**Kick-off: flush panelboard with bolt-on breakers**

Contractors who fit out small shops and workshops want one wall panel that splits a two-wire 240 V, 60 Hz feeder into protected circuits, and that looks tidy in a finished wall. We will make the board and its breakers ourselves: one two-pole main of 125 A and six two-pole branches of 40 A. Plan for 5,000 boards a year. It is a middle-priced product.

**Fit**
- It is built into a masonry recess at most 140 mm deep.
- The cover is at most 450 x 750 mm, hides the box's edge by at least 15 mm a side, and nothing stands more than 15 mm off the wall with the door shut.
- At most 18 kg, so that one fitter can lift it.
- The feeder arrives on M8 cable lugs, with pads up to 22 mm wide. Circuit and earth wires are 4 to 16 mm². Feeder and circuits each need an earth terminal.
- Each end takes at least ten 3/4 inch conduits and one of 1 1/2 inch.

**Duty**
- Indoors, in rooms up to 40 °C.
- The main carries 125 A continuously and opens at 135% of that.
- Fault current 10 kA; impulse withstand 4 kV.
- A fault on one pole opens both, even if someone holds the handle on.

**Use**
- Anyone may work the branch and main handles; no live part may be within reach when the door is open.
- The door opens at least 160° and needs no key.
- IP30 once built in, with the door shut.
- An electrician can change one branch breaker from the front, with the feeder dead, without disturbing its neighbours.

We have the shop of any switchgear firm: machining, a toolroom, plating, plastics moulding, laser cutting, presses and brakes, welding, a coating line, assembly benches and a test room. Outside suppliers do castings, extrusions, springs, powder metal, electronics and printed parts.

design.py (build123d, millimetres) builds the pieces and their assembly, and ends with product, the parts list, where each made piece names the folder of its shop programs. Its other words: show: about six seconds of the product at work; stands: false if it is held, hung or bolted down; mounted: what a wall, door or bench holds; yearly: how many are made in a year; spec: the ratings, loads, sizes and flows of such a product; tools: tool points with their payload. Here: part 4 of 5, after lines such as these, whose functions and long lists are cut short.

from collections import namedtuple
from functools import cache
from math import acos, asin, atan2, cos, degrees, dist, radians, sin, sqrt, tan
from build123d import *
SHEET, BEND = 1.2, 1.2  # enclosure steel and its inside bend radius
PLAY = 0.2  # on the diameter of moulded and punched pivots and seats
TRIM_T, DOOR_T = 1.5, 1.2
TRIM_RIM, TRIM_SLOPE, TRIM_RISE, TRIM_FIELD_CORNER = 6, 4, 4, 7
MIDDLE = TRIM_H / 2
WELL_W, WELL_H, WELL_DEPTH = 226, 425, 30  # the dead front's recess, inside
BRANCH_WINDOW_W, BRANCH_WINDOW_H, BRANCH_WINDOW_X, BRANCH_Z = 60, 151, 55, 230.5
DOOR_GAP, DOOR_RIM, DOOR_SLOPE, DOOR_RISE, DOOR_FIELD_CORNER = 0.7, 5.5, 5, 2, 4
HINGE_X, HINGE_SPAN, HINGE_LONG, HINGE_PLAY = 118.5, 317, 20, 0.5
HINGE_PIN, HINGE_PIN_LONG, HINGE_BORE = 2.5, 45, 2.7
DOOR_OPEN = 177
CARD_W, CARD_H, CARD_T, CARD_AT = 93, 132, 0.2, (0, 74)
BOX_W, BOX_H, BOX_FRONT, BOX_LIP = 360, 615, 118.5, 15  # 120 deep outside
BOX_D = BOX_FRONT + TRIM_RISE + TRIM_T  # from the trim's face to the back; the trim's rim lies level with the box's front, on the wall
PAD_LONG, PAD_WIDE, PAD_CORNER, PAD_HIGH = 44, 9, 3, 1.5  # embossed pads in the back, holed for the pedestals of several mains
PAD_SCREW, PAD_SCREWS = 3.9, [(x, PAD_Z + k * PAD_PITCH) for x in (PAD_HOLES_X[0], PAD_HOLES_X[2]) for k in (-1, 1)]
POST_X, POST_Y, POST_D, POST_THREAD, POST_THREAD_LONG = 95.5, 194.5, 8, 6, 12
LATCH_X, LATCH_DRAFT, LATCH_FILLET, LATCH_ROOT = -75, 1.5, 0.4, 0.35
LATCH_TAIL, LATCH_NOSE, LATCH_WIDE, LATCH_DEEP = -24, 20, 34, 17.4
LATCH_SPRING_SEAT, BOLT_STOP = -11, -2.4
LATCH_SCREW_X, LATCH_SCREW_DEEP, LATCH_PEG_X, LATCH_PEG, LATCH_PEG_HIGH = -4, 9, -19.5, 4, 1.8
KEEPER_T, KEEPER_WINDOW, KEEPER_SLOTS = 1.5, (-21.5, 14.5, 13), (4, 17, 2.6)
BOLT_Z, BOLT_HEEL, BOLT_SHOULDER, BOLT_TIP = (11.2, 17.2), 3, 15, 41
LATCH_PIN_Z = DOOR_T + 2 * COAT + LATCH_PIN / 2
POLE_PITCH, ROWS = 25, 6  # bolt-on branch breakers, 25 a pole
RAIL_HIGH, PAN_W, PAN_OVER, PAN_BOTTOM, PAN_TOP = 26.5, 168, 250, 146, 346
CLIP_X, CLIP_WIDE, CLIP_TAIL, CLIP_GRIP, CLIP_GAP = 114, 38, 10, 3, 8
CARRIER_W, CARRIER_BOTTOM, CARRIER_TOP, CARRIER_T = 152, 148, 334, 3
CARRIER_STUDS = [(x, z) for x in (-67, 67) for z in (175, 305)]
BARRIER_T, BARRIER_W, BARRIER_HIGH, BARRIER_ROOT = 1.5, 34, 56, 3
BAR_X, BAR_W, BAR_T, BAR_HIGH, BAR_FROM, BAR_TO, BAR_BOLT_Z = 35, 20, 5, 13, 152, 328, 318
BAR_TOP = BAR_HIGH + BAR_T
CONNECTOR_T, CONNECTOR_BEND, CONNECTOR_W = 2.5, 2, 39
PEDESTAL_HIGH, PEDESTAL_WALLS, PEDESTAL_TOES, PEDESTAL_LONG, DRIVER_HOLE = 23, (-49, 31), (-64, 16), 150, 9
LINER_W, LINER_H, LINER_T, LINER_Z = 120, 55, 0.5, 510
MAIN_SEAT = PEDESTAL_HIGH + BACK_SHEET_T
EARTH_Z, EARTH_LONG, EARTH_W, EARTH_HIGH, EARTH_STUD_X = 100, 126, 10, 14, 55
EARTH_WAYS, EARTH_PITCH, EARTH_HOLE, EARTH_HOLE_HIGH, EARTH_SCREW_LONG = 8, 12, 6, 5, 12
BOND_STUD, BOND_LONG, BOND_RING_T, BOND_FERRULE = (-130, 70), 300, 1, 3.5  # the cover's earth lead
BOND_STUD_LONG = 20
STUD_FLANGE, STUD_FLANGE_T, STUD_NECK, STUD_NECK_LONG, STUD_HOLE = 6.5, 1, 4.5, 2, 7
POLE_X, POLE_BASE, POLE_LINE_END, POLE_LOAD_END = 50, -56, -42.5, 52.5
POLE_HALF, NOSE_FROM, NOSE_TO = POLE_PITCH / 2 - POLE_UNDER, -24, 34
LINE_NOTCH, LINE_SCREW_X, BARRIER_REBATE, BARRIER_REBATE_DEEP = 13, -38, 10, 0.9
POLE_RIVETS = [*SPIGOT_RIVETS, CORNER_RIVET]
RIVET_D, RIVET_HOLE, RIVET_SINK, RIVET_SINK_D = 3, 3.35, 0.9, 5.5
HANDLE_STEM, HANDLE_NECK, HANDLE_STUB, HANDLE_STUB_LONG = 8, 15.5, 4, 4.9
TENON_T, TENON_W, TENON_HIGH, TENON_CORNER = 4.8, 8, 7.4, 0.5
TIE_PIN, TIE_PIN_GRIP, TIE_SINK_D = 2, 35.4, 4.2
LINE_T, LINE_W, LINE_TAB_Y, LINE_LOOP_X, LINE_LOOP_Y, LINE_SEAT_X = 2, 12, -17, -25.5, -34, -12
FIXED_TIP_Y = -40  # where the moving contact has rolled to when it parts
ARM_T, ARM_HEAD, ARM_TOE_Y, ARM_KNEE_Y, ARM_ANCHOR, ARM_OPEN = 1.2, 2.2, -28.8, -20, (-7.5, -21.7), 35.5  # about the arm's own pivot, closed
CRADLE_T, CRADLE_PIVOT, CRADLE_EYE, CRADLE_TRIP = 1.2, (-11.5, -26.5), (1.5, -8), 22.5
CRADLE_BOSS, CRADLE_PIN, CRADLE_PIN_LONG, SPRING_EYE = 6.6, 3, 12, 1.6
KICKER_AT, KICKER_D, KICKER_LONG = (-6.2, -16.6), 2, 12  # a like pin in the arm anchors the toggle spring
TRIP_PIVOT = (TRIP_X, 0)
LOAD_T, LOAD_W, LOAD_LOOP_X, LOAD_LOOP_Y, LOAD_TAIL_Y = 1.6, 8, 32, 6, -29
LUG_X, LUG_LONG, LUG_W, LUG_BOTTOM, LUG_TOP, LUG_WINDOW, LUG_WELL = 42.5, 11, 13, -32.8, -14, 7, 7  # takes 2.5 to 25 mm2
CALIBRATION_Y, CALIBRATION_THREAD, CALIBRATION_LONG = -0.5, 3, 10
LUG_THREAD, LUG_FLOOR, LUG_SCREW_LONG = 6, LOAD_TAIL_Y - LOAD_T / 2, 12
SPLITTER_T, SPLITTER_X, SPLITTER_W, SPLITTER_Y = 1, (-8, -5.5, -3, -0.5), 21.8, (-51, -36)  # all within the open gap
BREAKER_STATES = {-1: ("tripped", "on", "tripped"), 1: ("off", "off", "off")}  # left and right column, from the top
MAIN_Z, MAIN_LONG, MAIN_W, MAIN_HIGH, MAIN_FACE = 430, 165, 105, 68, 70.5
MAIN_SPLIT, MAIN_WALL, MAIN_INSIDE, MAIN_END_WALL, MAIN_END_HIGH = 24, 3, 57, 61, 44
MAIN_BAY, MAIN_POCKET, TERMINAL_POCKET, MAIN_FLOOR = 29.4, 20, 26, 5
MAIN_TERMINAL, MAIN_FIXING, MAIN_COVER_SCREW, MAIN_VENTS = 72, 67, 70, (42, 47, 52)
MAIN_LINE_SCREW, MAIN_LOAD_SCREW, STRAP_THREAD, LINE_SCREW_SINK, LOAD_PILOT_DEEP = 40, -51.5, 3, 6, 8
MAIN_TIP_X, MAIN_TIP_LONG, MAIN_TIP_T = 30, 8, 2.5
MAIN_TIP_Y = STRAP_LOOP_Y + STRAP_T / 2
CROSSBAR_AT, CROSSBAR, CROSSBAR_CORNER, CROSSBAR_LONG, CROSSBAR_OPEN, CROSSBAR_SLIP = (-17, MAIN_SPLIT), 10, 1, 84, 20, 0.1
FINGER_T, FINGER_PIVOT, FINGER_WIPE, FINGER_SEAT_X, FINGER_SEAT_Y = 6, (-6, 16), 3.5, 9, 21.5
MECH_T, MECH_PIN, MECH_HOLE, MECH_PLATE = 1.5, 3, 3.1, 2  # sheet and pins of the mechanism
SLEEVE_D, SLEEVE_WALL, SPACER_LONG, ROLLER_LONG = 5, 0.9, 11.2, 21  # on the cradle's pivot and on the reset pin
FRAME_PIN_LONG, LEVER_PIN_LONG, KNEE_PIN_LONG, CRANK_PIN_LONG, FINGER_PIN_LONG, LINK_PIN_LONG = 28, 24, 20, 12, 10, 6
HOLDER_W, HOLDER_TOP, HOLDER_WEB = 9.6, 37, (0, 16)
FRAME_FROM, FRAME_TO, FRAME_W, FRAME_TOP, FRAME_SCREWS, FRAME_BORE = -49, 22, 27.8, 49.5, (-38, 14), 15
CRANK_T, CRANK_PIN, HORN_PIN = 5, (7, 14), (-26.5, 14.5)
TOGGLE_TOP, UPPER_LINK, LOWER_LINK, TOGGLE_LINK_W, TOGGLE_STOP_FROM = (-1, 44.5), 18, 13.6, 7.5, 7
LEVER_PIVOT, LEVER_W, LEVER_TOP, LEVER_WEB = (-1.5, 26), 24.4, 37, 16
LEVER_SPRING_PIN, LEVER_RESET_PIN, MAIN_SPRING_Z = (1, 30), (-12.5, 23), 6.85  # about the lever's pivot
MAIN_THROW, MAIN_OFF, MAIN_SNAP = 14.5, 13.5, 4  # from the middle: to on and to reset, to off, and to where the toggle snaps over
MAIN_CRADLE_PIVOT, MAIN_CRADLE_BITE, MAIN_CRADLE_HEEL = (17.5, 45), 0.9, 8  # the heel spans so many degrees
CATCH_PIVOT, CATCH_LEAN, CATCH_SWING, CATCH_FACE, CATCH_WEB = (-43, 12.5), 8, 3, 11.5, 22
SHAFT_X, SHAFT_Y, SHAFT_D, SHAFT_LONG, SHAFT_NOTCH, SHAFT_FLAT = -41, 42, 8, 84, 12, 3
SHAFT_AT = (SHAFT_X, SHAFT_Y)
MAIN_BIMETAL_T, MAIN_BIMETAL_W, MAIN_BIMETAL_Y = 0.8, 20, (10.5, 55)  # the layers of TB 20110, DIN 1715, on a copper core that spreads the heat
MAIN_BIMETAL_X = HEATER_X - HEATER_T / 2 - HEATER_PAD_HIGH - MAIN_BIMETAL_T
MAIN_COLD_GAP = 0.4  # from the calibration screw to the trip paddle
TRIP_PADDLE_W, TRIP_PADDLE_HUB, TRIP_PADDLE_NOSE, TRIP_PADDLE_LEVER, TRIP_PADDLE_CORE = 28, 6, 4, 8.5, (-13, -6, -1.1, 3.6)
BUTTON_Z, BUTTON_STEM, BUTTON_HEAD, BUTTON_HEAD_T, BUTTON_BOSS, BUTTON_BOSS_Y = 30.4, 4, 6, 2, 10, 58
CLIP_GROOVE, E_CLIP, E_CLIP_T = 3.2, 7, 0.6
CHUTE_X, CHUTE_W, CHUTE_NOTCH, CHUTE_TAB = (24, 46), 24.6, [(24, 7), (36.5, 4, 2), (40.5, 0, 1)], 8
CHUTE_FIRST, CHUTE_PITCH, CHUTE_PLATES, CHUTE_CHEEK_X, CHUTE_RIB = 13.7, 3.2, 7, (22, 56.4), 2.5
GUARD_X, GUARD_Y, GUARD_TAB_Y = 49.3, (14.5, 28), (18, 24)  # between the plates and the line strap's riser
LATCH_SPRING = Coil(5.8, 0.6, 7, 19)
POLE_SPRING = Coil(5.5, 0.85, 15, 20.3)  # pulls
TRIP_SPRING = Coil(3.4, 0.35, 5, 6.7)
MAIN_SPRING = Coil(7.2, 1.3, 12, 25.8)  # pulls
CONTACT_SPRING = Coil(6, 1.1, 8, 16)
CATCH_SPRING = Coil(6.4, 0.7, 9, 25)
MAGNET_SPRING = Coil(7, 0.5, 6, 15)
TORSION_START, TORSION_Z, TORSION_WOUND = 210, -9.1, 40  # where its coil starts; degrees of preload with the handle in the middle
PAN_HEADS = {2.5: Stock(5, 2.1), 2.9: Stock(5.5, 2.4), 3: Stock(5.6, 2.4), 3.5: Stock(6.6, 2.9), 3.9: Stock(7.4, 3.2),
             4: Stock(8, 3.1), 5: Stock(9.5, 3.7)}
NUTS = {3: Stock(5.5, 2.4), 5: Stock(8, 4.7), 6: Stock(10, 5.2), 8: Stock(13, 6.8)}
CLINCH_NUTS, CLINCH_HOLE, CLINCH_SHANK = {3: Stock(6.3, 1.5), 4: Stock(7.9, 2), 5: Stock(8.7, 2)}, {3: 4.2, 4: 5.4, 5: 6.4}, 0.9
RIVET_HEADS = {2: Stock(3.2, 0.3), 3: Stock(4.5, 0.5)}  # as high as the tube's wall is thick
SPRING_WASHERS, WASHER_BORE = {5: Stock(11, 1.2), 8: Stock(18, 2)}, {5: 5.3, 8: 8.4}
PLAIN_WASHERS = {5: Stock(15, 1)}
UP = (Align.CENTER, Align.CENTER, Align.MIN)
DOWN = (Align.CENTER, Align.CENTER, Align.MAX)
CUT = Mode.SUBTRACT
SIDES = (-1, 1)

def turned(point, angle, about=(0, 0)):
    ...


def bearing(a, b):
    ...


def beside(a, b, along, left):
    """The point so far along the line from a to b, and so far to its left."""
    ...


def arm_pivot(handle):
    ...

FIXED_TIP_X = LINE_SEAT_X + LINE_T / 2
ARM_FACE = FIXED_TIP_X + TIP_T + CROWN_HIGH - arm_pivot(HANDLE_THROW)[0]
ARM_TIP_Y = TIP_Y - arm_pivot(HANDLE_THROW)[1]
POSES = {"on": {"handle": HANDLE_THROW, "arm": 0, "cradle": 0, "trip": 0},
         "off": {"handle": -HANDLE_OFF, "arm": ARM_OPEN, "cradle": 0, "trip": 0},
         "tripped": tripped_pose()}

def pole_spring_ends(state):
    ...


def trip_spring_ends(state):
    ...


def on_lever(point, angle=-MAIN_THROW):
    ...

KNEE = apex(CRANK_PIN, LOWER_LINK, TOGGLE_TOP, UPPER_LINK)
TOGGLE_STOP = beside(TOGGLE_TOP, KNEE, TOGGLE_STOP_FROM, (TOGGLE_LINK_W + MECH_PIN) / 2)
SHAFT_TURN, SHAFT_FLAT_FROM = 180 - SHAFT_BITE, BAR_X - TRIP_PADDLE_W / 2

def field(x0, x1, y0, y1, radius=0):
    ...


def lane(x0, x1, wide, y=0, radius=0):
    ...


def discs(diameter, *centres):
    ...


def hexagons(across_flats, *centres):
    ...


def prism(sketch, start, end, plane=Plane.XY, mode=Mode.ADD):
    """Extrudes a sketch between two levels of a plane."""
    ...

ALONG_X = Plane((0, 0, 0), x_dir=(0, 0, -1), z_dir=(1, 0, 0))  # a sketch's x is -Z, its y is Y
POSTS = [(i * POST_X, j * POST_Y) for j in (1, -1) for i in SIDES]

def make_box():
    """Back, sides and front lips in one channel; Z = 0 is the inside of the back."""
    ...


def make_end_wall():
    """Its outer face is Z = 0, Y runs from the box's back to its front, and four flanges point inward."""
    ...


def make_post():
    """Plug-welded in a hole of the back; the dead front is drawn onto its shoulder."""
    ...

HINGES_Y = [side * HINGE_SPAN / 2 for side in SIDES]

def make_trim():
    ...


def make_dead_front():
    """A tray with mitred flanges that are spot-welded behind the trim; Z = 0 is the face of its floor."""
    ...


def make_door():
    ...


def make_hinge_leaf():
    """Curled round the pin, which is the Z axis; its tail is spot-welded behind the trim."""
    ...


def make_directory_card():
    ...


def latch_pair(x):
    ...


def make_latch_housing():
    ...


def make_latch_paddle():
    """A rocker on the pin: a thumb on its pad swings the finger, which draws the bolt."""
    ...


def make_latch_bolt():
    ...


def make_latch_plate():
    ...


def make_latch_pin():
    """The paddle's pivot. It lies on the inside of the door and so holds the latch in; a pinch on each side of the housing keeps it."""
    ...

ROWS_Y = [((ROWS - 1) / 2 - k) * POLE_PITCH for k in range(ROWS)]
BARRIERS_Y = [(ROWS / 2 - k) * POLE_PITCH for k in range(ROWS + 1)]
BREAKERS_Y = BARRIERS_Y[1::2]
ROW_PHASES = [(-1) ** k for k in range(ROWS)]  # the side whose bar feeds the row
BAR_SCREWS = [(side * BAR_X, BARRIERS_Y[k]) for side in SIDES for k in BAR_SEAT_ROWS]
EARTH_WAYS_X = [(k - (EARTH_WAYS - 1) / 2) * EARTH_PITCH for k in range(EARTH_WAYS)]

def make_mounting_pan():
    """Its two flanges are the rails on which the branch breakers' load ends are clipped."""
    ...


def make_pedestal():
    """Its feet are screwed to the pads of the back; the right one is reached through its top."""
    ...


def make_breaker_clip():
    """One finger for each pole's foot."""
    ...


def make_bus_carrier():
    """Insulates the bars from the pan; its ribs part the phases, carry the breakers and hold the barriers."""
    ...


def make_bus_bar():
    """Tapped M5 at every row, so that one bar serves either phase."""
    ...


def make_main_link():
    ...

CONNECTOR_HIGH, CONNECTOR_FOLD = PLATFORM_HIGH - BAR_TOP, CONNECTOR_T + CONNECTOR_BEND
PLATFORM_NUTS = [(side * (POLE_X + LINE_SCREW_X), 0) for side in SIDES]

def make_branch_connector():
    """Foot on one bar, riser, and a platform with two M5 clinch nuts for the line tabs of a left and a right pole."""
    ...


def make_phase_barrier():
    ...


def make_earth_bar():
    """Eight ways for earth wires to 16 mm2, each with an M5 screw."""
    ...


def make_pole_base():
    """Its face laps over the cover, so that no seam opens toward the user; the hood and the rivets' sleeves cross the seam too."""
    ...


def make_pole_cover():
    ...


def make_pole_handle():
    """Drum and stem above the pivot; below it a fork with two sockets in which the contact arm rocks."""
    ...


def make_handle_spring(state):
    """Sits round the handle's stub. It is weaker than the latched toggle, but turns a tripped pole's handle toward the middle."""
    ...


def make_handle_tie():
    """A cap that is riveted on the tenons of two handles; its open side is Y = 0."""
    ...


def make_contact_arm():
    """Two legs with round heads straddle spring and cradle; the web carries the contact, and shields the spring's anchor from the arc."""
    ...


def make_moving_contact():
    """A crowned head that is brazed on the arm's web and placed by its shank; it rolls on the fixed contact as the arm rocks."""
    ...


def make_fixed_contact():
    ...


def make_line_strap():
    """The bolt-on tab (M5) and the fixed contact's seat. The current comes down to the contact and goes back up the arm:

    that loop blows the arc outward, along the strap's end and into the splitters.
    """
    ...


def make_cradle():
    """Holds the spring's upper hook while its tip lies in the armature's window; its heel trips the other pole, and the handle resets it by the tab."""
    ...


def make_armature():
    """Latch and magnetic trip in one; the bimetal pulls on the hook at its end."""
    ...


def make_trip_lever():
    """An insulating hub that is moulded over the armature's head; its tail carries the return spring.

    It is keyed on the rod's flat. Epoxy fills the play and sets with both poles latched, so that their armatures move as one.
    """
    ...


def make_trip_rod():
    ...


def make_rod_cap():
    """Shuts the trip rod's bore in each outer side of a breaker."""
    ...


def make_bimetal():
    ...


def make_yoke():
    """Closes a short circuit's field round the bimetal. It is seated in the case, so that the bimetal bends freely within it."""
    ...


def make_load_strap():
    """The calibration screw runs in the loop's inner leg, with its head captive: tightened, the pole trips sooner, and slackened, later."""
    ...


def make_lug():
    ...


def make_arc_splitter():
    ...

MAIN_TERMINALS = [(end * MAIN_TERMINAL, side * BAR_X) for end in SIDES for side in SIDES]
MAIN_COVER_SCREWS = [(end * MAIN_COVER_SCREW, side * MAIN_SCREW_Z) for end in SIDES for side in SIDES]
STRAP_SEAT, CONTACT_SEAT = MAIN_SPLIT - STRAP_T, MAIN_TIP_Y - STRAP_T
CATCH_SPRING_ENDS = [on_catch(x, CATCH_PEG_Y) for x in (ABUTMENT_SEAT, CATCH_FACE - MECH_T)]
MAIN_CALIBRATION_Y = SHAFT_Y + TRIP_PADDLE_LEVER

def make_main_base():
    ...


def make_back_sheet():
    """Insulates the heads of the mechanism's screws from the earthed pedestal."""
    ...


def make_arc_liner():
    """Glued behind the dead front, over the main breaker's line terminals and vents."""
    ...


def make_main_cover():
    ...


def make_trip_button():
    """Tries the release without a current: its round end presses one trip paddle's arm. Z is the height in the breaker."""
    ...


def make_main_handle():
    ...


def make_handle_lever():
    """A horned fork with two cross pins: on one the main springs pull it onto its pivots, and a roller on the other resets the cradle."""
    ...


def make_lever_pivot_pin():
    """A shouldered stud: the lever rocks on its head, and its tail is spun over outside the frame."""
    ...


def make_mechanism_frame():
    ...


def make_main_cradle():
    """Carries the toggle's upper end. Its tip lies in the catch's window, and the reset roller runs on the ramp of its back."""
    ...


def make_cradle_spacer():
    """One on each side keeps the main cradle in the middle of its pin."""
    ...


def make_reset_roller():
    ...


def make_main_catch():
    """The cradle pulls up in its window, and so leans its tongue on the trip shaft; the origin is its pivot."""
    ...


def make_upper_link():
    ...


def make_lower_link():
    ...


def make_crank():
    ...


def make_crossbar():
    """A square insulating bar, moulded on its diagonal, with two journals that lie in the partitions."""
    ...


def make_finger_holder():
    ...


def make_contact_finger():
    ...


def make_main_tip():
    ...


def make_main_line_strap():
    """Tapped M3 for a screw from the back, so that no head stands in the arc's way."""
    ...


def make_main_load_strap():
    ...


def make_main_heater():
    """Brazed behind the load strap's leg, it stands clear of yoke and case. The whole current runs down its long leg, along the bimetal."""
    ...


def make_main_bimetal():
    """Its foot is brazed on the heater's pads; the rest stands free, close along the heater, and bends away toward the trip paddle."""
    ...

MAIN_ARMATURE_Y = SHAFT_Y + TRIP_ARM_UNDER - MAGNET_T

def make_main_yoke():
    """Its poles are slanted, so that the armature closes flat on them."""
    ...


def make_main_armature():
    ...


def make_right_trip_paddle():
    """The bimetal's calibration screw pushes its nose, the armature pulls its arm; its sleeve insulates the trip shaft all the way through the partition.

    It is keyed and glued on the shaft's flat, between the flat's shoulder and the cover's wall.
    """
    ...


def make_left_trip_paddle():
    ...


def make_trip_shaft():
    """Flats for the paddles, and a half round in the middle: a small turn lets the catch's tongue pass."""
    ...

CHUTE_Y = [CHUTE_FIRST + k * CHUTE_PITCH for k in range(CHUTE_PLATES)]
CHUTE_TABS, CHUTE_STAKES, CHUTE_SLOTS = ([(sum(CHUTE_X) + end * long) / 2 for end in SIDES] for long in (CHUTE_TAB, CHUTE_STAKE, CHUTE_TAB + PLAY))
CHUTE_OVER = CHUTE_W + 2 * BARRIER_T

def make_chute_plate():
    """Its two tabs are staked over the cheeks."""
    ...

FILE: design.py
def make_chute_cheek():
    with BuildPart() as cheek:
        with BuildSketch():
            add(field(*CHUTE_CHEEK_X, CONTACT_SEAT, MAIN_HIGH - MAIN_WALL - 2 * PLAY, 1))
            for y in CHUTE_Y:
                add(lane(*CHUTE_SLOTS, MECH_T + PLAY / 2, y + MECH_T / 2), mode=CUT)
            add(field(GUARD_X - PLAY / 4, GUARD_X + BARRIER_T + PLAY / 4, GUARD_TAB_Y[0], GUARD_TAB_Y[1] + PLAY), mode=CUT)
        extrude(amount=BARRIER_T / 2, both=True)
    return cheek.part


def make_chute_guard():
    """Keeps the arc off the line strap's riser; its tabs lie in the cheeks."""
    with BuildPart() as guard:
        with BuildSketch(ALONG_X.offset(GUARD_X)):
            add(field(-CHUTE_W / 2, CHUTE_W / 2, *GUARD_Y, 1))
            add(field(-CHUTE_OVER / 2, CHUTE_OVER / 2, *GUARD_TAB_Y, 0.5))
        extrude(amount=BARRIER_T)
    return guard.part


# ======== Springs and standard parts

@cache
def make_spring(spring, fitted):
    with BuildPart() as coil:
        Cylinder(spring.outside / 2, fitted, align=UP)
        Hole(spring.outside / 2 - spring.wire)
    return coil.part


@cache
def make_pan_screw(thread, length):
    """ISO 7045, and tapping screws with the same head."""
    across, high = PAN_HEADS[thread]
    with BuildPart() as screw:
        Cylinder(across / 2, high, align=UP)
        fillet(screw.edges().group_by(Axis.Z)[-1], high / 2)
        Cylinder(thread / 2, length, align=DOWN)
        chamfer(screw.edges().group_by(Axis.Z)[0], thread / 8)
        with Locations((0, 0, high)):
            for turn in (0, 90):
                Box(across / 2, thread / 5, high, rotation=(0, 0, turn), mode=CUT)
    return screw.part


@cache
def make_terminal_bolt(length):
    """ISO 4762, M8."""
    with BuildPart() as bolt:
        Cylinder(6.5, 8, align=UP)
        Cylinder(4, length, align=DOWN)
        chamfer(bolt.edges().group_by(Axis.Z)[0] + bolt.edges().group_by(Axis.Z)[-1], 0.6)
        prism(hexagons(6, (0, 0)), 4, 8, mode=CUT)
    return bolt.part


@cache
def make_set_screw(thread, length):
    """ISO 4026."""
    with BuildPart() as screw:
        Cylinder(thread / 2, length, align=DOWN)
        chamfer(screw.edges().group_by(Axis.Z)[0], thread / 6)
        prism(hexagons(thread / 2, (0, 0)), -thread / 2, 0, mode=CUT)
    return screw.part


@cache
def make_nut(thread):
    with BuildPart() as nut:
        prism(hexagons(NUTS[thread].across, (0, 0)), 0, NUTS[thread].high)
        Hole(thread / 2)
    return nut.part


@cache
def make_clinch_nut(thread):
    with BuildPart() as nut:
        Cylinder(CLINCH_NUTS[thread].across / 2, CLINCH_NUTS[thread].high, align=UP)
        Cylinder(CLINCH_HOLE[thread] / 2, CLINCH_SHANK, align=DOWN)
        Hole(thread / 2)
    return nut.part


@cache
def make_spring_washer(thread):
    """DIN 6796, conical; tightened, it lies flat."""
    across, thick = SPRING_WASHERS[thread]
    with BuildPart() as washer:
        Cylinder(across / 2, thick, align=UP)
        chamfer(washer.edges().filter_by(GeomType.CIRCLE), thick / 4)
        Hole(WASHER_BORE[thread] / 2)
    return washer.part


@cache
def make_plain_washer(thread):
    """ISO 7093."""
    with BuildPart() as washer:
        Cylinder(PLAIN_WASHERS[thread].across / 2, PLAIN_WASHERS[thread].high, align=UP)
        Hole(WASHER_BORE[thread] / 2)
    return washer.part


@cache
def make_weld_stud(length):
    """ISO 13918 PT, M5."""
    with BuildPart() as stud:
        Cylinder(STUD_FLANGE / 2, STUD_FLANGE_T, align=UP)
        chamfer(stud.edges().group_by(Axis.Z)[-1], 0.25)
        Cylinder(STUD_NECK / 2, STUD_NECK_LONG, align=UP)
        prism(discs(5, (0, 0)), STUD_NECK_LONG, length)
        chamfer(stud.edges().group_by(Axis.Z)[-1], 0.5)
    return stud.part


@cache
def make_dowel(diameter, length):
    with BuildPart() as pin:
        Cylinder(diameter / 2, length, align=UP)
        chamfer(pin.edges().filter_by(GeomType.CIRCLE), diameter / 10)
    return pin.part


@cache
def make_spring_pin(diameter, length):
    """ISO 8752, as fitted."""
    with BuildPart() as pin:
        add(make_dowel(diameter, length))
        Hole(0.3 * diameter)
        prism(lane(0, diameter, 0.12 * diameter), 0, length, mode=CUT)
    return pin.part


def make_e_clip():
    """DIN 6799; it opens toward X."""
    with BuildPart() as clip:
        Cylinder(E_CLIP / 2, E_CLIP_T, align=UP)
        Hole(CLIP_GROOVE / 2)
        prism(lane(0, E_CLIP, 0.85 * CLIP_GROOVE), 0, E_CLIP_T, mode=CUT)
    return clip.part


RIVET_GRIP = 4 * POLE_HALF - 2 * RIVET_SINK


def make_tubular_rivet(diameter, grip):
    """DIN 7340, with its end rolled over."""
    head, wall = RIVET_HEADS[diameter]
    with BuildPart() as rivet:
        Cylinder(head / 2, wall, align=UP)
        mirror(about=Plane.XY.offset(-grip / 2))
        Cylinder(diameter / 2, grip, align=DOWN)
        Hole(diameter / 2 - wall)
    return rivet.part


# ======== Places

def front(x=0, z=MIDDLE, behind=0):
    """Facing the user, so far behind the trim's face."""
    return Pos(x, behind, z) * Rot(90, 0, 0)


def inside(x, z, high):
    return front(x, z, BOX_D - high)


def flat(point, angle=0, across=0):
    """In the plane of a breaker's mechanism."""
    return Pos(*point, across) * Rot(0, 0, angle)


def between(a, b, across=0):
    """With Z from a toward b, in the plane of a breaker's mechanism."""
    return flat(a, bearing(a, b), across) * Rot(0, 90, 0)


def upright(x, y, across=0):
    return Pos(x, y, across) * Rot(-90, 0, 0)


def inverted(x, y, across=0):
    return Pos(x, y, across) * Rot(90, 0, 0)


def lengthwise(x, y):
    return Pos(x, y) * Rot(0, 90, 0)


def spot(place, *point):
    return [round(v, 3) for v in (place * Pos(*point)).position]


def way(place, *direction):
    return [round(v, 5) for v in (place * Pos(*direction)).position - place.position]


HINGE_AT = (HINGE_X, -HINGE_PIN / 2, MIDDLE)
DOOR_SWING = Pos(HINGE_AT) * Rot(0, 0, DOOR_OPEN) * Pos(HINGE_AT).inverse()
DOOR = DOOR_SWING * front()
LATCH = DOOR * Pos(LATCH_X, 0, DOOR_RISE) * Rot(0, 180, 0)
MAIN = Location(Plane((0, BOX_D - MAIN_SEAT, MAIN_Z), x_dir=(0, 0, 1), z_dir=(1, 0, 0)))
BREAKERS = [(Location(Plane((side * POLE_X, BOX_D - RAIL_HIGH + POLE_BASE, BRANCH_Z + y), x_dir=(side, 0, 0), z_dir=(0, 0, -side))), state)
            for side in SIDES for y, state in zip(BREAKERS_Y, BREAKER_STATES[side])]
POLES = [(place * Pos(0, 0, side * POLE_HALF), state) for place, state in BREAKERS for side in SIDES]
TIES = [place * Rot(0, 0, POSES[state]["handle"]) * Pos(0, HANDLE_NECK) for place, state in BREAKERS]
CONNECTORS = [inside(0, BRANCH_Z + y, BAR_TOP) * Rot(0, 0, 90 - 90 * phase) for y, phase in zip(ROWS_Y, ROW_PHASES)]
CLIPS = [inside(side * CLIP_X, BRANCH_Z + y, RAIL_HIGH) * Rot(0, 0, 90 - 90 * side) for side in SIDES for y in BREAKERS_Y]
MAIN_POLES = [MAIN * Pos(0, 0, side * BAR_X) for side in SIDES]
BUS_JOINTS = [place * Pos(BAR_X, 0, CONNECTOR_T) for place in CONNECTORS] + [
    place * upright(LINE_SCREW_X, LINE_TAB_Y + LINE_T / 2, side * POLE_PITCH / 2) for place, _ in BREAKERS for side in SIDES]
BAR_LAPS = [inside(side * BAR_X, BAR_BOLT_Z, BAR_TOP) for side in SIDES]
TERMINAL_SEATS = [MAIN * upright(x, MAIN_SPLIT + (BAR_T if x < 0 else 0), z) for x, z in MAIN_TERMINALS] + [place * Pos(0, 0, BAR_T) for place in BAR_LAPS]
TERMINAL_NUTS = [MAIN * upright(x, STRAP_SEAT - NUTS[8].high, z) for x, z in MAIN_TERMINALS] + [place * Pos(0, 0, -BAR_T - NUTS[8].high) for place in BAR_LAPS]
BOND_SEAT = front(*BOND_STUD, TRIM_T) * Rot(0, 180, 0)
# The earth lead's ring lies on a large washer, over a nut that stays tight on the stud when the lead is taken off.
BOND_NUT_SEAT = STUD_FLANGE_T + PLAIN_WASHERS[5].high
BOND_WASHER_SEATS = (STUD_FLANGE_T, BOND_NUT_SEAT + NUTS[5].high)
BOND_RING_SEAT = BOND_WASHER_SEATS[1] + PLAIN_WASHERS[5].high
STUD_SEATS = [*[inside(x, z, SHEET + CARRIER_T) for x, z in CARRIER_STUDS], *[inside(side * EARTH_STUD_X, EARTH_Z, EARTH_HIGH) for side in SIDES],
              BOND_SEAT * Pos(0, 0, BOND_RING_SEAT + BOND_RING_T)]
EARTH_SCREW_TIPS = [EARTH_HOLE_HIGH - EARTH_HOLE / 2 + BOND_FERRULE] + [EARTH_HOLE_HIGH + EARTH_HOLE / 2] * (EARTH_WAYS - 1)
CALIBRATION_NUTS_X = (MAIN_BIMETAL_X + MAIN_BIMETAL_T, MAIN_BIMETAL_X - NUTS[CALIBRATION_THREAD].high)
OVER = Rot(180, 0, 0)

UPPER_LINK_Z, CRANK_Z, PIVOT_PIN_Z = (MECH_PLATE + MECH_T + PLAY) / 2, (MECH_PLATE + CRANK_T) / 2 + PLAY, FRAME_W / 2 - MECH_T
CALIBRATION_SEAT = lengthwise(LOAD_LOOP_X + LOAD_T / 2, CALIBRATION_Y)
TORSION_SEAT = flat((0, 0), TORSION_START, TORSION_Z)
LATCH_SPRING_ENDS = (LATCH_SPRING_SEAT + PLAY, BOLT_HEEL)
CONTACT_SPRING_ENDS = ((FINGER_SEAT_X, FINGER_SEAT_Y), (FINGER_SEAT_X, HOLDER_TOP - MECH_T))
MAIN_SPRING_PINS = (KNEE, on_lever(LEVER_SPRING_PIN))
MAIN_SPRING_ENDS = [beside(*MAIN_SPRING_PINS[::side], -MECH_PIN / 2, 0) for side in (1, -1)]
MAGNET_SPRING_ENDS = ((MAIN_LOAD_SCREW, MAIN_SPLIT), (MAIN_LOAD_SCREW, MAIN_ARMATURE_Y))


def arm_place(state):
    return flat(arm_pivot(POSES[state]["handle"]), POSES[state]["arm"])


def cradle_place(state):
    return flat(CRADLE_PIVOT, POSES[state]["cradle"]) * flat(CRADLE_PIVOT).inverse()


def fitted(spring, ends):
    return between(*ends) * make_spring(spring, round(dist(*ends), 2))


def cross_pin(at, long):
    return flat(at, 0, -long / 2) * make_spring_pin(MECH_PIN, long)


def pivot_pin(at, long):
    return flat(at, 0, -long / 2) * make_dowel(MECH_PIN, long)


def calibration_screw(tip, y):
    return lengthwise(tip + CALIBRATION_LONG, y) * make_set_screw(CALIBRATION_THREAD, CALIBRATION_LONG)


if __name__ == "__main__":
    end_wall, post, hinge_leaf = make_end_wall(), make_post(), make_hinge_leaf()
    clip, bus_bar, main_link, connector, barrier = make_breaker_clip(), make_bus_bar(), make_main_link(), make_branch_connector(), make_phase_barrier()
    pole_base, pole_cover, pole_handle, handle_tie = make_pole_base(), make_pole_cover(), make_pole_handle(), make_handle_tie()
    contact_arm, moving_contact, fixed_contact = make_contact_arm(), make_moving_contact(), make_fixed_contact()
    line_strap, cradle, rod_cap = make_line_strap(), make_cradle(), make_rod_cap()
    armature, trip_lever, trip_rod, bimetal, yoke = make_armature(), make_trip_lever(), make_trip_rod(), make_bimetal(), make_yoke()
    load_strap, lug, splitter, lever_pivot = make_load_strap(), make_lug(), make_arc_splitter(), make_lever_pivot_pin()
    case_rivet, tie_pin = make_tubular_rivet(RIVET_D, RIVET_GRIP), make_tubular_rivet(TIE_PIN, TIE_PIN_GRIP)
    upper_link, crank, holder, finger, main_tip = make_upper_link(), make_crank(), make_finger_holder(), make_contact_finger(), make_main_tip()
    main_line_strap, main_load_strap, main_bimetal = make_main_line_strap(), make_main_load_strap(), make_main_bimetal()
    main_yoke, main_armature, chute_plate, chute_cheek = make_main_yoke(), make_main_armature(), make_chute_plate(), make_chute_cheek()
    chute_guard, spacer, main_heater = make_chute_guard(), make_cradle_spacer(), make_main_heater()

    assembly = Compound(children=[
        inside(0, MIDDLE, 0) * make_box(),  # Box-1
        *[Pos(0, BOX_D, MIDDLE) * Rot(0, turn, 0) * Pos(0, 0, -BOX_H / 2) * Rot(0, 0, 180) * end_wall for turn in (0, 180)],  # End wall
        *[inside(x, MIDDLE + y, 0) * post for x, y in POSTS],  # Post
        front(behind=TRIM_RISE) * make_trim(),  # Trim-1
        front(behind=WELL_DEPTH) * make_dead_front(),  # Dead front-1
        front(0, LINER_Z, WELL_DEPTH + SHEET + LINER_T) * make_arc_liner(),  # Arc liner-1
        *[front(x, MIDDLE + y, WELL_DEPTH) * make_nut(POST_THREAD) for x, y in POSTS],  # Cover nut
        *[Pos(HINGE_AT) * Pos(0, 0, y) * hinge_leaf for y in HINGES_Y],  # Hinge leaf
        *[Pos(HINGE_AT) * Pos(0, 0, y - HINGE_PIN_LONG / 2) * make_dowel(HINGE_PIN, HINGE_PIN_LONG) for y in HINGES_Y],  # Hinge pin
        DOOR * make_door(),  # Door-1
        DOOR * Pos(*CARD_AT, DOOR_RISE - DOOR_T - CARD_T) * make_directory_card(),  # Directory card-1
        LATCH * make_latch_housing(),  # Latch housing-1
        LATCH * make_latch_paddle(),  # Latch paddle-1
        LATCH * make_latch_bolt(),  # Latch bolt-1
        LATCH * Pos(0, 0, sum(BOLT_Z) / 2) * fitted(LATCH_SPRING, [(x, 0) for x in LATCH_SPRING_ENDS]),  # Latch spring-1
        LATCH * Pos(0, 0, LATCH_DEEP) * make_latch_plate(),  # Latch plate-1
        *[LATCH * Pos(x, y, LATCH_DEEP + KEEPER_T) * make_pan_screw(2.5, 8) for x, y in latch_pair(LATCH_SCREW_X)],  # Latch screw
        LATCH * Pos(0, 0, LATCH_PIN_Z) * make_latch_pin(),  # Latch pin-1

        inside(0, BRANCH_Z, 0) * make_mounting_pan(),  # Mounting pan-1
        *[place * Pos(0, 0, -SHEET) * OVER * make_clinch_nut(4) for place in CLIPS],  # Rail nut
        inside(0, MAIN_Z, 0) * make_pedestal(),  # Pedestal-1
        *[inside(0, MAIN_Z + end * MAIN_FIXING, PEDESTAL_HIGH - SHEET) * OVER * make_clinch_nut(4) for end in SIDES],  # Pedestal nut
        *[inside(x, z, PAD_HIGH + SHEET) * make_pan_screw(PAD_SCREW, 6.5) for x, z in PAD_SCREWS],  # Pedestal screw
        *[inside(x, z, SHEET) * make_weld_stud(12) for x, z in CARRIER_STUDS],  # Carrier stud
        *[inside(side * EARTH_STUD_X, EARTH_Z, 0) * make_weld_stud(25) for side in SIDES],  # Earth stud
        BOND_SEAT * make_weld_stud(BOND_STUD_LONG),  # Bond stud-1
        *[BOND_SEAT * Pos(0, 0, seat) * make_plain_washer(5) for seat in BOND_WASHER_SEATS],  # Bond washer
        BOND_SEAT * Pos(0, 0, BOND_NUT_SEAT) * make_nut(5),  # Bond nut-1
        *[place * make_spring_washer(5) for place in STUD_SEATS],  # Stud washer
        *[place * Pos(0, 0, SPRING_WASHERS[5].high) * make_nut(5) for place in STUD_SEATS],  # Stud nut
        inside(0, EARTH_Z, 0) * make_earth_bar(),  # Earth bar-1
        *[inside(x, EARTH_Z, tip + EARTH_SCREW_LONG) * make_pan_screw(5, EARTH_SCREW_LONG) for x, tip in zip(EARTH_WAYS_X, EARTH_SCREW_TIPS)],  # Earth screw
        inside(0, BRANCH_Z, SHEET) * make_bus_carrier(),  # Bus carrier-1
        *[inside(side * BAR_X, BRANCH_Z, BAR_HIGH) * bus_bar for side in SIDES],  # Bus bar
        *[inside(x, BRANCH_Z + y, BAR_TOP) * make_pan_screw(3.5, 13) for x, y in BAR_SCREWS],  # Bar screw
        *[inside(side * BAR_X, BAR_BOLT_Z, BAR_TOP) * main_link for side in SIDES],  # Main link
        *[place * connector for place in CONNECTORS],  # Branch connector
        *[place * Pos(*at, CONNECTOR_HIGH - CONNECTOR_T) * OVER * make_clinch_nut(5) for place in CONNECTORS for at in PLATFORM_NUTS],  # Connector nut
        *[inside(0, BRANCH_Z + y, RAIL_HIGH - BARRIER_ROOT) * Rot(90, 0, 0) * barrier for y in BARRIERS_Y],  # Phase barrier
        *[place * make_spring_washer(5) for place in BUS_JOINTS],  # Bus lock washer
        *[place * Pos(0, 0, SPRING_WASHERS[5].high) * make_pan_screw(5, 10) for place in BUS_JOINTS],  # Bus screw
        *[place * clip for place in CLIPS],  # Breaker clip
        *[place * Pos(0, 0, SHEET) * make_pan_screw(4, 6) for place in CLIPS],  # Clip screw
        *[place * make_nut(8) for place in TERMINAL_NUTS],  # Terminal nut
        *[place * make_spring_washer(8) for place in TERMINAL_SEATS],  # Terminal washer
        *[place * Pos(0, 0, SPRING_WASHERS[8].high) * make_terminal_bolt(20) for place in TERMINAL_SEATS],  # Terminal bolt

        *[place * pole_base for place, _ in POLES],  # Pole base
        *[place * pole_cover for place, _ in POLES],  # Pole cover
        *[place * flat(at, 0, RIVET_GRIP / 2) * case_rivet for place, _ in BREAKERS for at in POLE_RIVETS],  # Case rivet
        *[place * Rot(0, 0, POSES[state]["handle"]) * pole_handle for place, state in POLES],  # Pole handle
        *[place * handle_tie for place in TIES],  # Handle tie
        *[place * Pos(0, TENON_HIGH / 2, TIE_PIN_GRIP / 2) * tie_pin for place in TIES],  # Tie pin
        *[place * TORSION_SEAT * make_handle_spring(state) for place, state in POLES if state == "on"],  # Handle spring on
        *[place * TORSION_SEAT * make_handle_spring(state) for place, state in POLES if state == "off"],  # Handle spring off
        *[place * TORSION_SEAT * make_handle_spring(state) for place, state in POLES if state == "tripped"],  # Handle spring tripped
        *[place * arm_place(state) * contact_arm for place, state in POLES],  # Contact arm
        *[place * arm_place(state) * lengthwise(ARM_FACE, ARM_TIP_Y) * OVER * moving_contact for place, state in POLES],  # Moving contact
        *[place * arm_place(state) * flat(ARM_ANCHOR, 90, -KICKER_LONG / 2) * make_spring_pin(KICKER_D, KICKER_LONG) for place, state in POLES],  # Anchor pin
        *[place * lengthwise(FIXED_TIP_X, FIXED_TIP_Y) * fixed_contact for place, _ in POLES],  # Fixed contact
        *[place * line_strap for place, _ in POLES],  # Line strap
        *[place * cradle_place(state) * cradle for place, state in POLES],  # Cradle
        *[place * flat(CRADLE_PIVOT, 0, -CRADLE_PIN_LONG / 2) * make_dowel(CRADLE_PIN, CRADLE_PIN_LONG) for place, _ in POLES],  # Cradle pin
        *[place * cradle_place(state) * flat(KICKER_AT, 150, -KICKER_LONG / 2) * make_spring_pin(KICKER_D, KICKER_LONG) for place, state in POLES],  # Kicker pin
        *[place * fitted(POLE_SPRING, pole_spring_ends(state)) for place, state in POLES if state == "on"],  # Toggle spring on
        *[place * fitted(POLE_SPRING, pole_spring_ends(state)) for place, state in POLES if state == "off"],  # Toggle spring off
        *[place * fitted(POLE_SPRING, pole_spring_ends(state)) for place, state in POLES if state == "tripped"],  # Toggle spring tripped
        *[place * flat(TRIP_PIVOT, POSES[state]["trip"]) * armature for place, state in POLES],  # Armature
        *[place * flat(TRIP_PIVOT, POSES[state]["trip"]) * trip_lever for place, state in POLES],  # Trip lever
        *[place * flat(TRIP_PIVOT, POSES[state]["trip"]) * trip_rod for place, state in BREAKERS],  # Trip rod
        *[place * flat(TRIP_PIVOT) * Rot(turn, 0, 0) * Pos(0, 0, RIVET_GRIP / 2) * rod_cap for place, _ in BREAKERS for turn in (180, 0)],  # Rod cap
        *[place * fitted(TRIP_SPRING, trip_spring_ends(state)) for place, state in POLES if state != "tripped"],  # Trip spring
        *[place * fitted(TRIP_SPRING, trip_spring_ends(state)) for place, state in POLES if state == "tripped"],  # Trip spring tripped
        *[place * bimetal for place, _ in POLES],  # Bimetal
        *[place * yoke for place, _ in POLES],  # Yoke
        *[place * load_strap for place, _ in POLES],  # Load strap
        *[place * CALIBRATION_SEAT * make_pan_screw(CALIBRATION_THREAD, CALIBRATION_LONG) for place, _ in POLES],  # Calibration screw
        *[place * Pos(LUG_X, 0) * lug for place, _ in POLES],  # Lug
        *[place * upright(LUG_X, LUG_FLOOR + LOAD_T + LUG_SCREW_LONG) * make_set_screw(LUG_THREAD, LUG_SCREW_LONG) for place, _ in POLES],  # Lug screw
        *[place * Pos(x, 0) * splitter for place, _ in POLES for x in SPLITTER_X],  # Arc splitter

        inside(0, MAIN_Z, PEDESTAL_HIGH) * make_back_sheet(),  # Back sheet-1
        MAIN * make_main_base(),  # Main base-1
        MAIN * make_main_cover(),  # Main cover-1
        MAIN * upright(MAIN_LOAD_SCREW, 0, BUTTON_Z) * make_trip_button(),  # Trip button-1
        MAIN * upright(MAIN_LOAD_SCREW, BUTTON_BOSS_Y - E_CLIP_T, BUTTON_Z) * Rot(0, 0, 180) * make_e_clip(),  # Button clip-1
        *[MAIN * upright(x, MAIN_END_HIGH, z) * make_pan_screw(3.5, 32) for x, z in MAIN_COVER_SCREWS],  # Main cover screw
        *[MAIN * upright(end * MAIN_FIXING, MAIN_FLOOR) * make_pan_screw(4, 10) for end in SIDES],  # Main fixing screw
        MAIN * make_mechanism_frame(),  # Mechanism frame-1
        *[MAIN * upright(x, MAIN_FLOOR + MECH_T) * make_clinch_nut(3) for x in FRAME_SCREWS],  # Frame nut
        *[MAIN * inverted(x, MAIN_FLOOR / 2) * make_pan_screw(3, 6) for x in FRAME_SCREWS],  # Frame screw
        *[MAIN * pivot_pin(at, FRAME_PIN_LONG) for at in (CATCH_PIVOT, MAIN_CRADLE_PIVOT)],  # Frame pin
        *[MAIN * flat(LEVER_PIVOT) * Rot(turn, 0, 0) * Pos(0, 0, -PIVOT_PIN_Z) * lever_pivot for turn in (0, 180)],  # Lever pivot pin
        MAIN * flat(LEVER_PIVOT, -MAIN_THROW) * make_handle_lever(),  # Handle lever-1
        MAIN * cross_pin(on_lever(LEVER_SPRING_PIN), LEVER_PIN_LONG),  # Lever pin-1
        MAIN * pivot_pin(on_lever(LEVER_RESET_PIN), LEVER_PIN_LONG),  # Reset pin-1
        MAIN * flat(on_lever(LEVER_RESET_PIN)) * make_reset_roller(),  # Reset roller-1
        MAIN * flat(LEVER_PIVOT, -MAIN_THROW) * make_main_handle(),  # Main handle-1
        MAIN * flat(LEVER_PIVOT, -MAIN_THROW) * inverted(0, LEVER_TOP - MECH_T) * make_pan_screw(2.9, 9.5),  # Handle screw-1
        *[MAIN * Pos(0, 0, side * MAIN_SPRING_Z) * fitted(MAIN_SPRING, MAIN_SPRING_ENDS) for side in SIDES],  # Main spring
        MAIN * make_main_cradle(),  # Main cradle-1
        *[MAIN * flat(MAIN_CRADLE_PIVOT, 0, side * (MECH_PLATE + SPACER_LONG + PLAY) / 2) * spacer for side in SIDES],  # Cradle spacer
        MAIN * flat(CATCH_PIVOT, CATCH_LEAN) * make_main_catch(),  # Main catch-1
        MAIN * fitted(CATCH_SPRING, CATCH_SPRING_ENDS),  # Catch spring-1
        *[MAIN * flat(KNEE, bearing(KNEE, TOGGLE_TOP), side * UPPER_LINK_Z) * upper_link for side in SIDES],  # Upper link
        MAIN * flat(KNEE, bearing(KNEE, CRANK_PIN)) * make_lower_link(),  # Lower link-1
        *[MAIN * pivot_pin(at, LINK_PIN_LONG) for at in (TOGGLE_TOP, TOGGLE_STOP)],  # Toggle pin
        MAIN * pivot_pin(KNEE, KNEE_PIN_LONG),  # Knee pin-1
        *[MAIN * Pos(0, 0, side * CRANK_Z) * crank for side in SIDES],  # Crank
        MAIN * pivot_pin(CRANK_PIN, CRANK_PIN_LONG),  # Crank pin-1
        MAIN * cross_pin(HORN_PIN, LEVER_PIN_LONG),  # Horn pin-1
        MAIN * flat(CROSSBAR_AT, 45) * make_crossbar(),  # Crossbar-1
        *[place * holder for place in MAIN_POLES],  # Finger holder
        *[place * finger for place in MAIN_POLES],  # Contact finger
        *[place * pivot_pin(FINGER_PIVOT, FINGER_PIN_LONG) for place in MAIN_POLES],  # Finger pin
        *[place * fitted(CONTACT_SPRING, CONTACT_SPRING_ENDS) for place in MAIN_POLES],  # Contact spring
        *[place * Pos(MAIN_TIP_X, MAIN_TIP_Y + MAIN_TIP_T) * main_tip for place in MAIN_POLES],  # Main moving contact
        *[place * Pos(MAIN_TIP_X, MAIN_TIP_Y) * main_tip for place in MAIN_POLES],  # Main fixed contact
        *[place * main_line_strap for place in MAIN_POLES],  # Main line strap
        *[place * main_load_strap for place in MAIN_POLES],  # Main load strap
        *[place * inverted(MAIN_LINE_SCREW, LINE_SCREW_SINK) * make_pan_screw(STRAP_THREAD, 6) for place in MAIN_POLES],  # Strap screw
        *[place * upright(MAIN_LOAD_SCREW, MAIN_SPLIT) * make_pan_screw(2.9, 13) for place in MAIN_POLES],  # Yoke screw
        *[place * main_heater for place in MAIN_POLES],  # Main heater
        *[place * main_bimetal for place in MAIN_POLES],  # Main bimetal
        *[place * calibration_screw(SHAFT_X + TRIP_PADDLE_NOSE + MAIN_COLD_GAP, MAIN_CALIBRATION_Y) for place in MAIN_POLES],  # Main calibration screw

        *[place * lengthwise(x, MAIN_CALIBRATION_Y) * make_nut(CALIBRATION_THREAD) for x in CALIBRATION_NUTS_X for place in MAIN_POLES],  # Calibration nut
        *[place * Pos(MAIN_LOAD_SCREW, 0) * main_yoke for place in MAIN_POLES],  # Main yoke
        *[place * Pos(MAIN_LOAD_SCREW, MAIN_ARMATURE_Y) * main_armature for place in MAIN_POLES],  # Main armature
        *[place * inverted(MAIN_LOAD_SCREW, MAIN_ARMATURE_Y) * make_pan_screw(2.9, 9.5) for place in MAIN_POLES],  # Armature screw
        *[place * fitted(MAGNET_SPRING, MAGNET_SPRING_ENDS) for place in MAIN_POLES],  # Armature spring
        MAIN_POLES[0] * flat(SHAFT_AT) * make_left_trip_paddle(),  # Left trip paddle-1
        MAIN_POLES[1] * flat(SHAFT_AT) * make_right_trip_paddle(),  # Right trip paddle-1
        MAIN * flat(SHAFT_AT, SHAFT_TURN) * make_trip_shaft(),  # Trip shaft-1
        *[place * Pos(0, y) * chute_plate for place in MAIN_POLES for y in CHUTE_Y],  # Chute plate
        *[place * Pos(0, 0, side * (CHUTE_W + BARRIER_T) / 2) * chute_cheek for place in MAIN_POLES for side in SIDES],  # Chute cheek
        *[place * chute_guard for place in MAIN_POLES],  # Chute guard
    ])


# ======== Product

def made(folder, material, finish):
    return {"folder": folder, "material": material, "finish": finish}


def bought(name, material, finish, grams, **more):
    return {"bought": name, "material": material, "finish": finish, "grams": grams, **more}


def dowel(diameter, length):
    return {"bought": f"ISO2338 {diameter}x{length}"}


def spring_pin(diameter, length):
    grams = round(0.0036 * diameter**2 * length, 2)
    return bought(f"slotted spring pin ISO 8752 {diameter} x {length}, heavy duty", "spring steel", "oiled spring steel", grams)


def thread(male, diameter, pitch, start, end):
    return [{"male": male, "d": diameter, "pitch": pitch, "from": [0, 0, start], "to": [0, 0, end]}]


def locking_screw(size, pitch, length):
    return bought(f"pan head screw M{size} x {length}, cross recess, with a locking patch to DIN 267-28", ZINC, ZINC, round(0.006 * size**2 * (length + 2 * size), 2),
                  threads=thread(True, size, pitch, 0, -length))


def weld_stud(length):
    return bought(f"weld stud M5 x {length}, ISO 13918 PT, steel 4.8, copper plated", "mild steel S235", "copper plated steel", round(0.13 * length, 1),
                  threads=thread(True, 5, 0.8, STUD_NECK_LONG, length))


def spring_washer(size):
    (across, thick), bore = SPRING_WASHERS[size], WASHER_BORE[size]
    grams = round(0.0062 * (across**2 - bore**2) * thick, 2)
    return bought(f"conical spring washer M{size}, DIN 6796, {bore} x {across} x {thick}, mechanically zinc plated", ZINC, ZINC, grams)


def copies(name, last, first=1):
    return [f"{name}-{k}" for k in range(first, last + 1)]


def put(what, direction=None, travel=0):
    step = {"put": [what] if isinstance(what, str) else what}
    return {**step, "from": direction, "travel": travel} if direction else step


def group(name, *steps):
    return {"group": name, "steps": list(steps)}


def hinge(name, on, place, at, low, high, **more):
    """A pivot of a breaker's mechanism; it moves the body of the same name."""
    return {"name": name, "type": "hinge", "on": on, "moves": name, "at": spot(place, *at), "axis": way(place, 0, 0, 1),
            "range": [round(low, 2), round(high, 2)], **more}


def sprung(copy, place, bodies, ends):
    return {"copy": copy, "from": [bodies[0], spot(place, *ends[0])], "to": [bodies[1], spot(place, *ends[1])]}


def welded(copy, place, x, y, z, angle, splay=0):
    return {"on": copy, "by": "weld", "at": spot(place, x, y, z), "out": way(place, *turned((1, 0), angle), splay)}


def pigtail(name, after, net, gauge, amps, long, start, end):
    """Feeds a moving contact; it is welded at both ends."""
    return {"name": name, "after": after, "ends": {"a": start, "b": end}, "runs": [["a", long, "b"]],
            "wires": [[net, "a.1", "b.1", f"AWG{gauge} PTFE flex brown", amps]]}


def gathered(*modules):
    whole = {}
    for module in modules:
        for key, entries in module.items():
            whole[key] = {**whole.get(key, {}), **entries} if isinstance(entries, dict) else whole.get(key, []) + entries
    return whole


PAINT, BLACK, GREY, NATURAL = "#d6d7cf paint", "#1b1b1e plastic", "#c6c7c3 plastic", "#e6e0cf plastic"
STEEL, COPPER, SILVER, ZINC = "steel DC01", "copper ETP", "silver contact AgSnO2", "zinc steel"
FRONT, BACK = [0, -1, 0], [0, 1, 0]
MAIN_AMPS, BRANCH_AMPS, MAIN_PIGTAIL_AWG, PIGTAIL_AWG = 125, 40, 6, 9
LATCHED = {"main cradle": 0}
TRIP_PADDLES = ["Left trip paddle-1", "Right trip paddle-1"]
REACH = BOX_D + 30  # from a place in the box to outside it

PIECES = {
    "Box": made("box", STEEL, PAINT),
    "End wall": made("end_wall", STEEL, PAINT),
    "Post": made("post", "cold-heading steel C10C", PAINT),
    "Trim": made("trim", STEEL, PAINT),
    "Dead front": made("dead_front", STEEL, PAINT),
    "Arc liner": made("arc_liner", "vulcanised fibre", BLACK),
    "Cover nut": {"bought": f"ISO4032 M{POST_THREAD}"},
    "Hinge leaf": made("hinge_leaf", "stainless steel 304", "stainless steel"),
    "Hinge pin": bought(f"plain pin {HINGE_PIN} x {HINGE_PIN_LONG}, stainless steel", "stainless steel 304", PAINT, 1.7),  # coated with the door
    "Door": made("door", STEEL, PAINT),
    "Directory card": made("directory_card", "card", "#e4e4ee plastic"),
    "Latch housing": made("latch_housing", "zinc", "chrome"),
    "Latch paddle": made("latch_paddle", "zinc", "chrome"),
    "Latch bolt": made("latch_bolt", "zinc", "zinc"),
    "Latch spring": made("latch_spring", "spring steel", "steel"),
    "Latch plate": made("latch_plate", "steel C45", ZINC),
    "Latch screw": locking_screw(2.5, 0.45, 8),
    "Latch pin": {**made("latch_pin", "mild steel S235", ZINC), "set": True},

    "Mounting pan": made("mounting_pan", STEEL, PAINT),
    "Rail nut": {"bought": "CLINCH M4"},
    "Pedestal": made("pedestal", STEEL, PAINT),
    "Pedestal nut": {"bought": "CLINCH M4"},
    "Pedestal screw": {"bought": f"TAPPING {PAD_SCREW}x6.5"},
    "Carrier stud": weld_stud(12),
    "Earth stud": weld_stud(25),
    "Bond stud": weld_stud(BOND_STUD_LONG),
    "Bond washer": bought("large washer ISO 7093 M5, 15 x 1, zinc plated", ZINC, ZINC, 1.2),
    "Bond nut": {"bought": "ISO4032 M5"},
    "Stud washer": spring_washer(5),
    "Stud nut": {"bought": "ISO4032 M5"},
    "Earth bar": made("earth_bar", "brass C360", "brass"),
    "Earth screw": {"bought": f"ISO7045 M5x{EARTH_SCREW_LONG}"},
    "Bus carrier": made("bus_carrier", "BMC", BLACK),
    "Bus bar": made("bus_bar", COPPER, "copper"),
    "Bar screw": {"bought": "TAPPING 3.5x13"},
    "Main link": made("main_link", COPPER, "copper"),
    "Branch connector": made("branch_connector", COPPER, "copper"),
    "Connector nut": {"bought": "CLINCH M5"},
    "Phase barrier": made("phase_barrier", "vulcanised fibre", BLACK),
    "Bus lock washer": spring_washer(5),
    "Bus screw": {"bought": "ISO7045 M5x10"},
    "Breaker clip": made("breaker_clip", STEEL, "yellow zinc steel"),
    "Clip screw": {"bought": "ISO7045 M4x6"},
    "Terminal nut": {"bought": "ISO4032 M8"},
    "Terminal washer": spring_washer(8),
    "Terminal bolt": {"bought": "ISO4762 M8x20"},

    "Pole base": made("pole_base", "bakelite", BLACK),
    "Pole cover": made("pole_cover", "bakelite", BLACK),
    "Case rivet": bought(f"tubular rivet 3 x 0.5 x 50, DIN 7340, steel, grips {RIVET_GRIP:.1f}", ZINC, ZINC, 1.6, set=True),
    "Pole handle": made("pole_handle", "bakelite", BLACK),
    "Handle tie": made("handle_tie", "PA6 V0", "#1f5aa8 plastic"),
    "Tie pin": bought("tubular rivet 2 x 0.3 x 37, DIN 7340, steel, grips 35.4", ZINC, ZINC, 0.5, set=True),
    "Contact arm": made("contact_arm", COPPER, "copper"),
    "Moving contact": made("moving_contact", SILVER, "silver"),
    "Fixed contact": made("fixed_contact", SILVER, "silver"),
    "Line strap": made("line_strap", COPPER, "copper"),
    "Cradle": made("cradle", STEEL, ZINC),
    "Cradle pin": dowel(CRADLE_PIN, CRADLE_PIN_LONG),
    "Kicker pin": spring_pin(KICKER_D, KICKER_LONG),
    "Anchor pin": spring_pin(KICKER_D, KICKER_LONG),
    # two springs, each under three names, as it sits in a pole's three states; so also the trip spring
    **{f"{name} spring {state}": made(f"{name.lower()}_spring_{state}", "spring steel", "steel") for name in ("Toggle", "Handle") for state in POSES},
    "Armature": made("armature", STEEL, ZINC),
    "Trip lever": made("trip_lever", "PBT-GF30 V0", NATURAL),
    "Trip rod": made("trip_rod", "pultruded GRP", "#cfd3b0 plastic"),
    "Rod cap": made("rod_cap", "vulcanised fibre", BLACK),
    "Trip spring": made("trip_spring", "spring steel", "steel"),
    "Trip spring tripped": made("trip_spring_tripped", "spring steel", "steel"),
    "Bimetal": made("bimetal", "bimetal strip steel", "steel"),
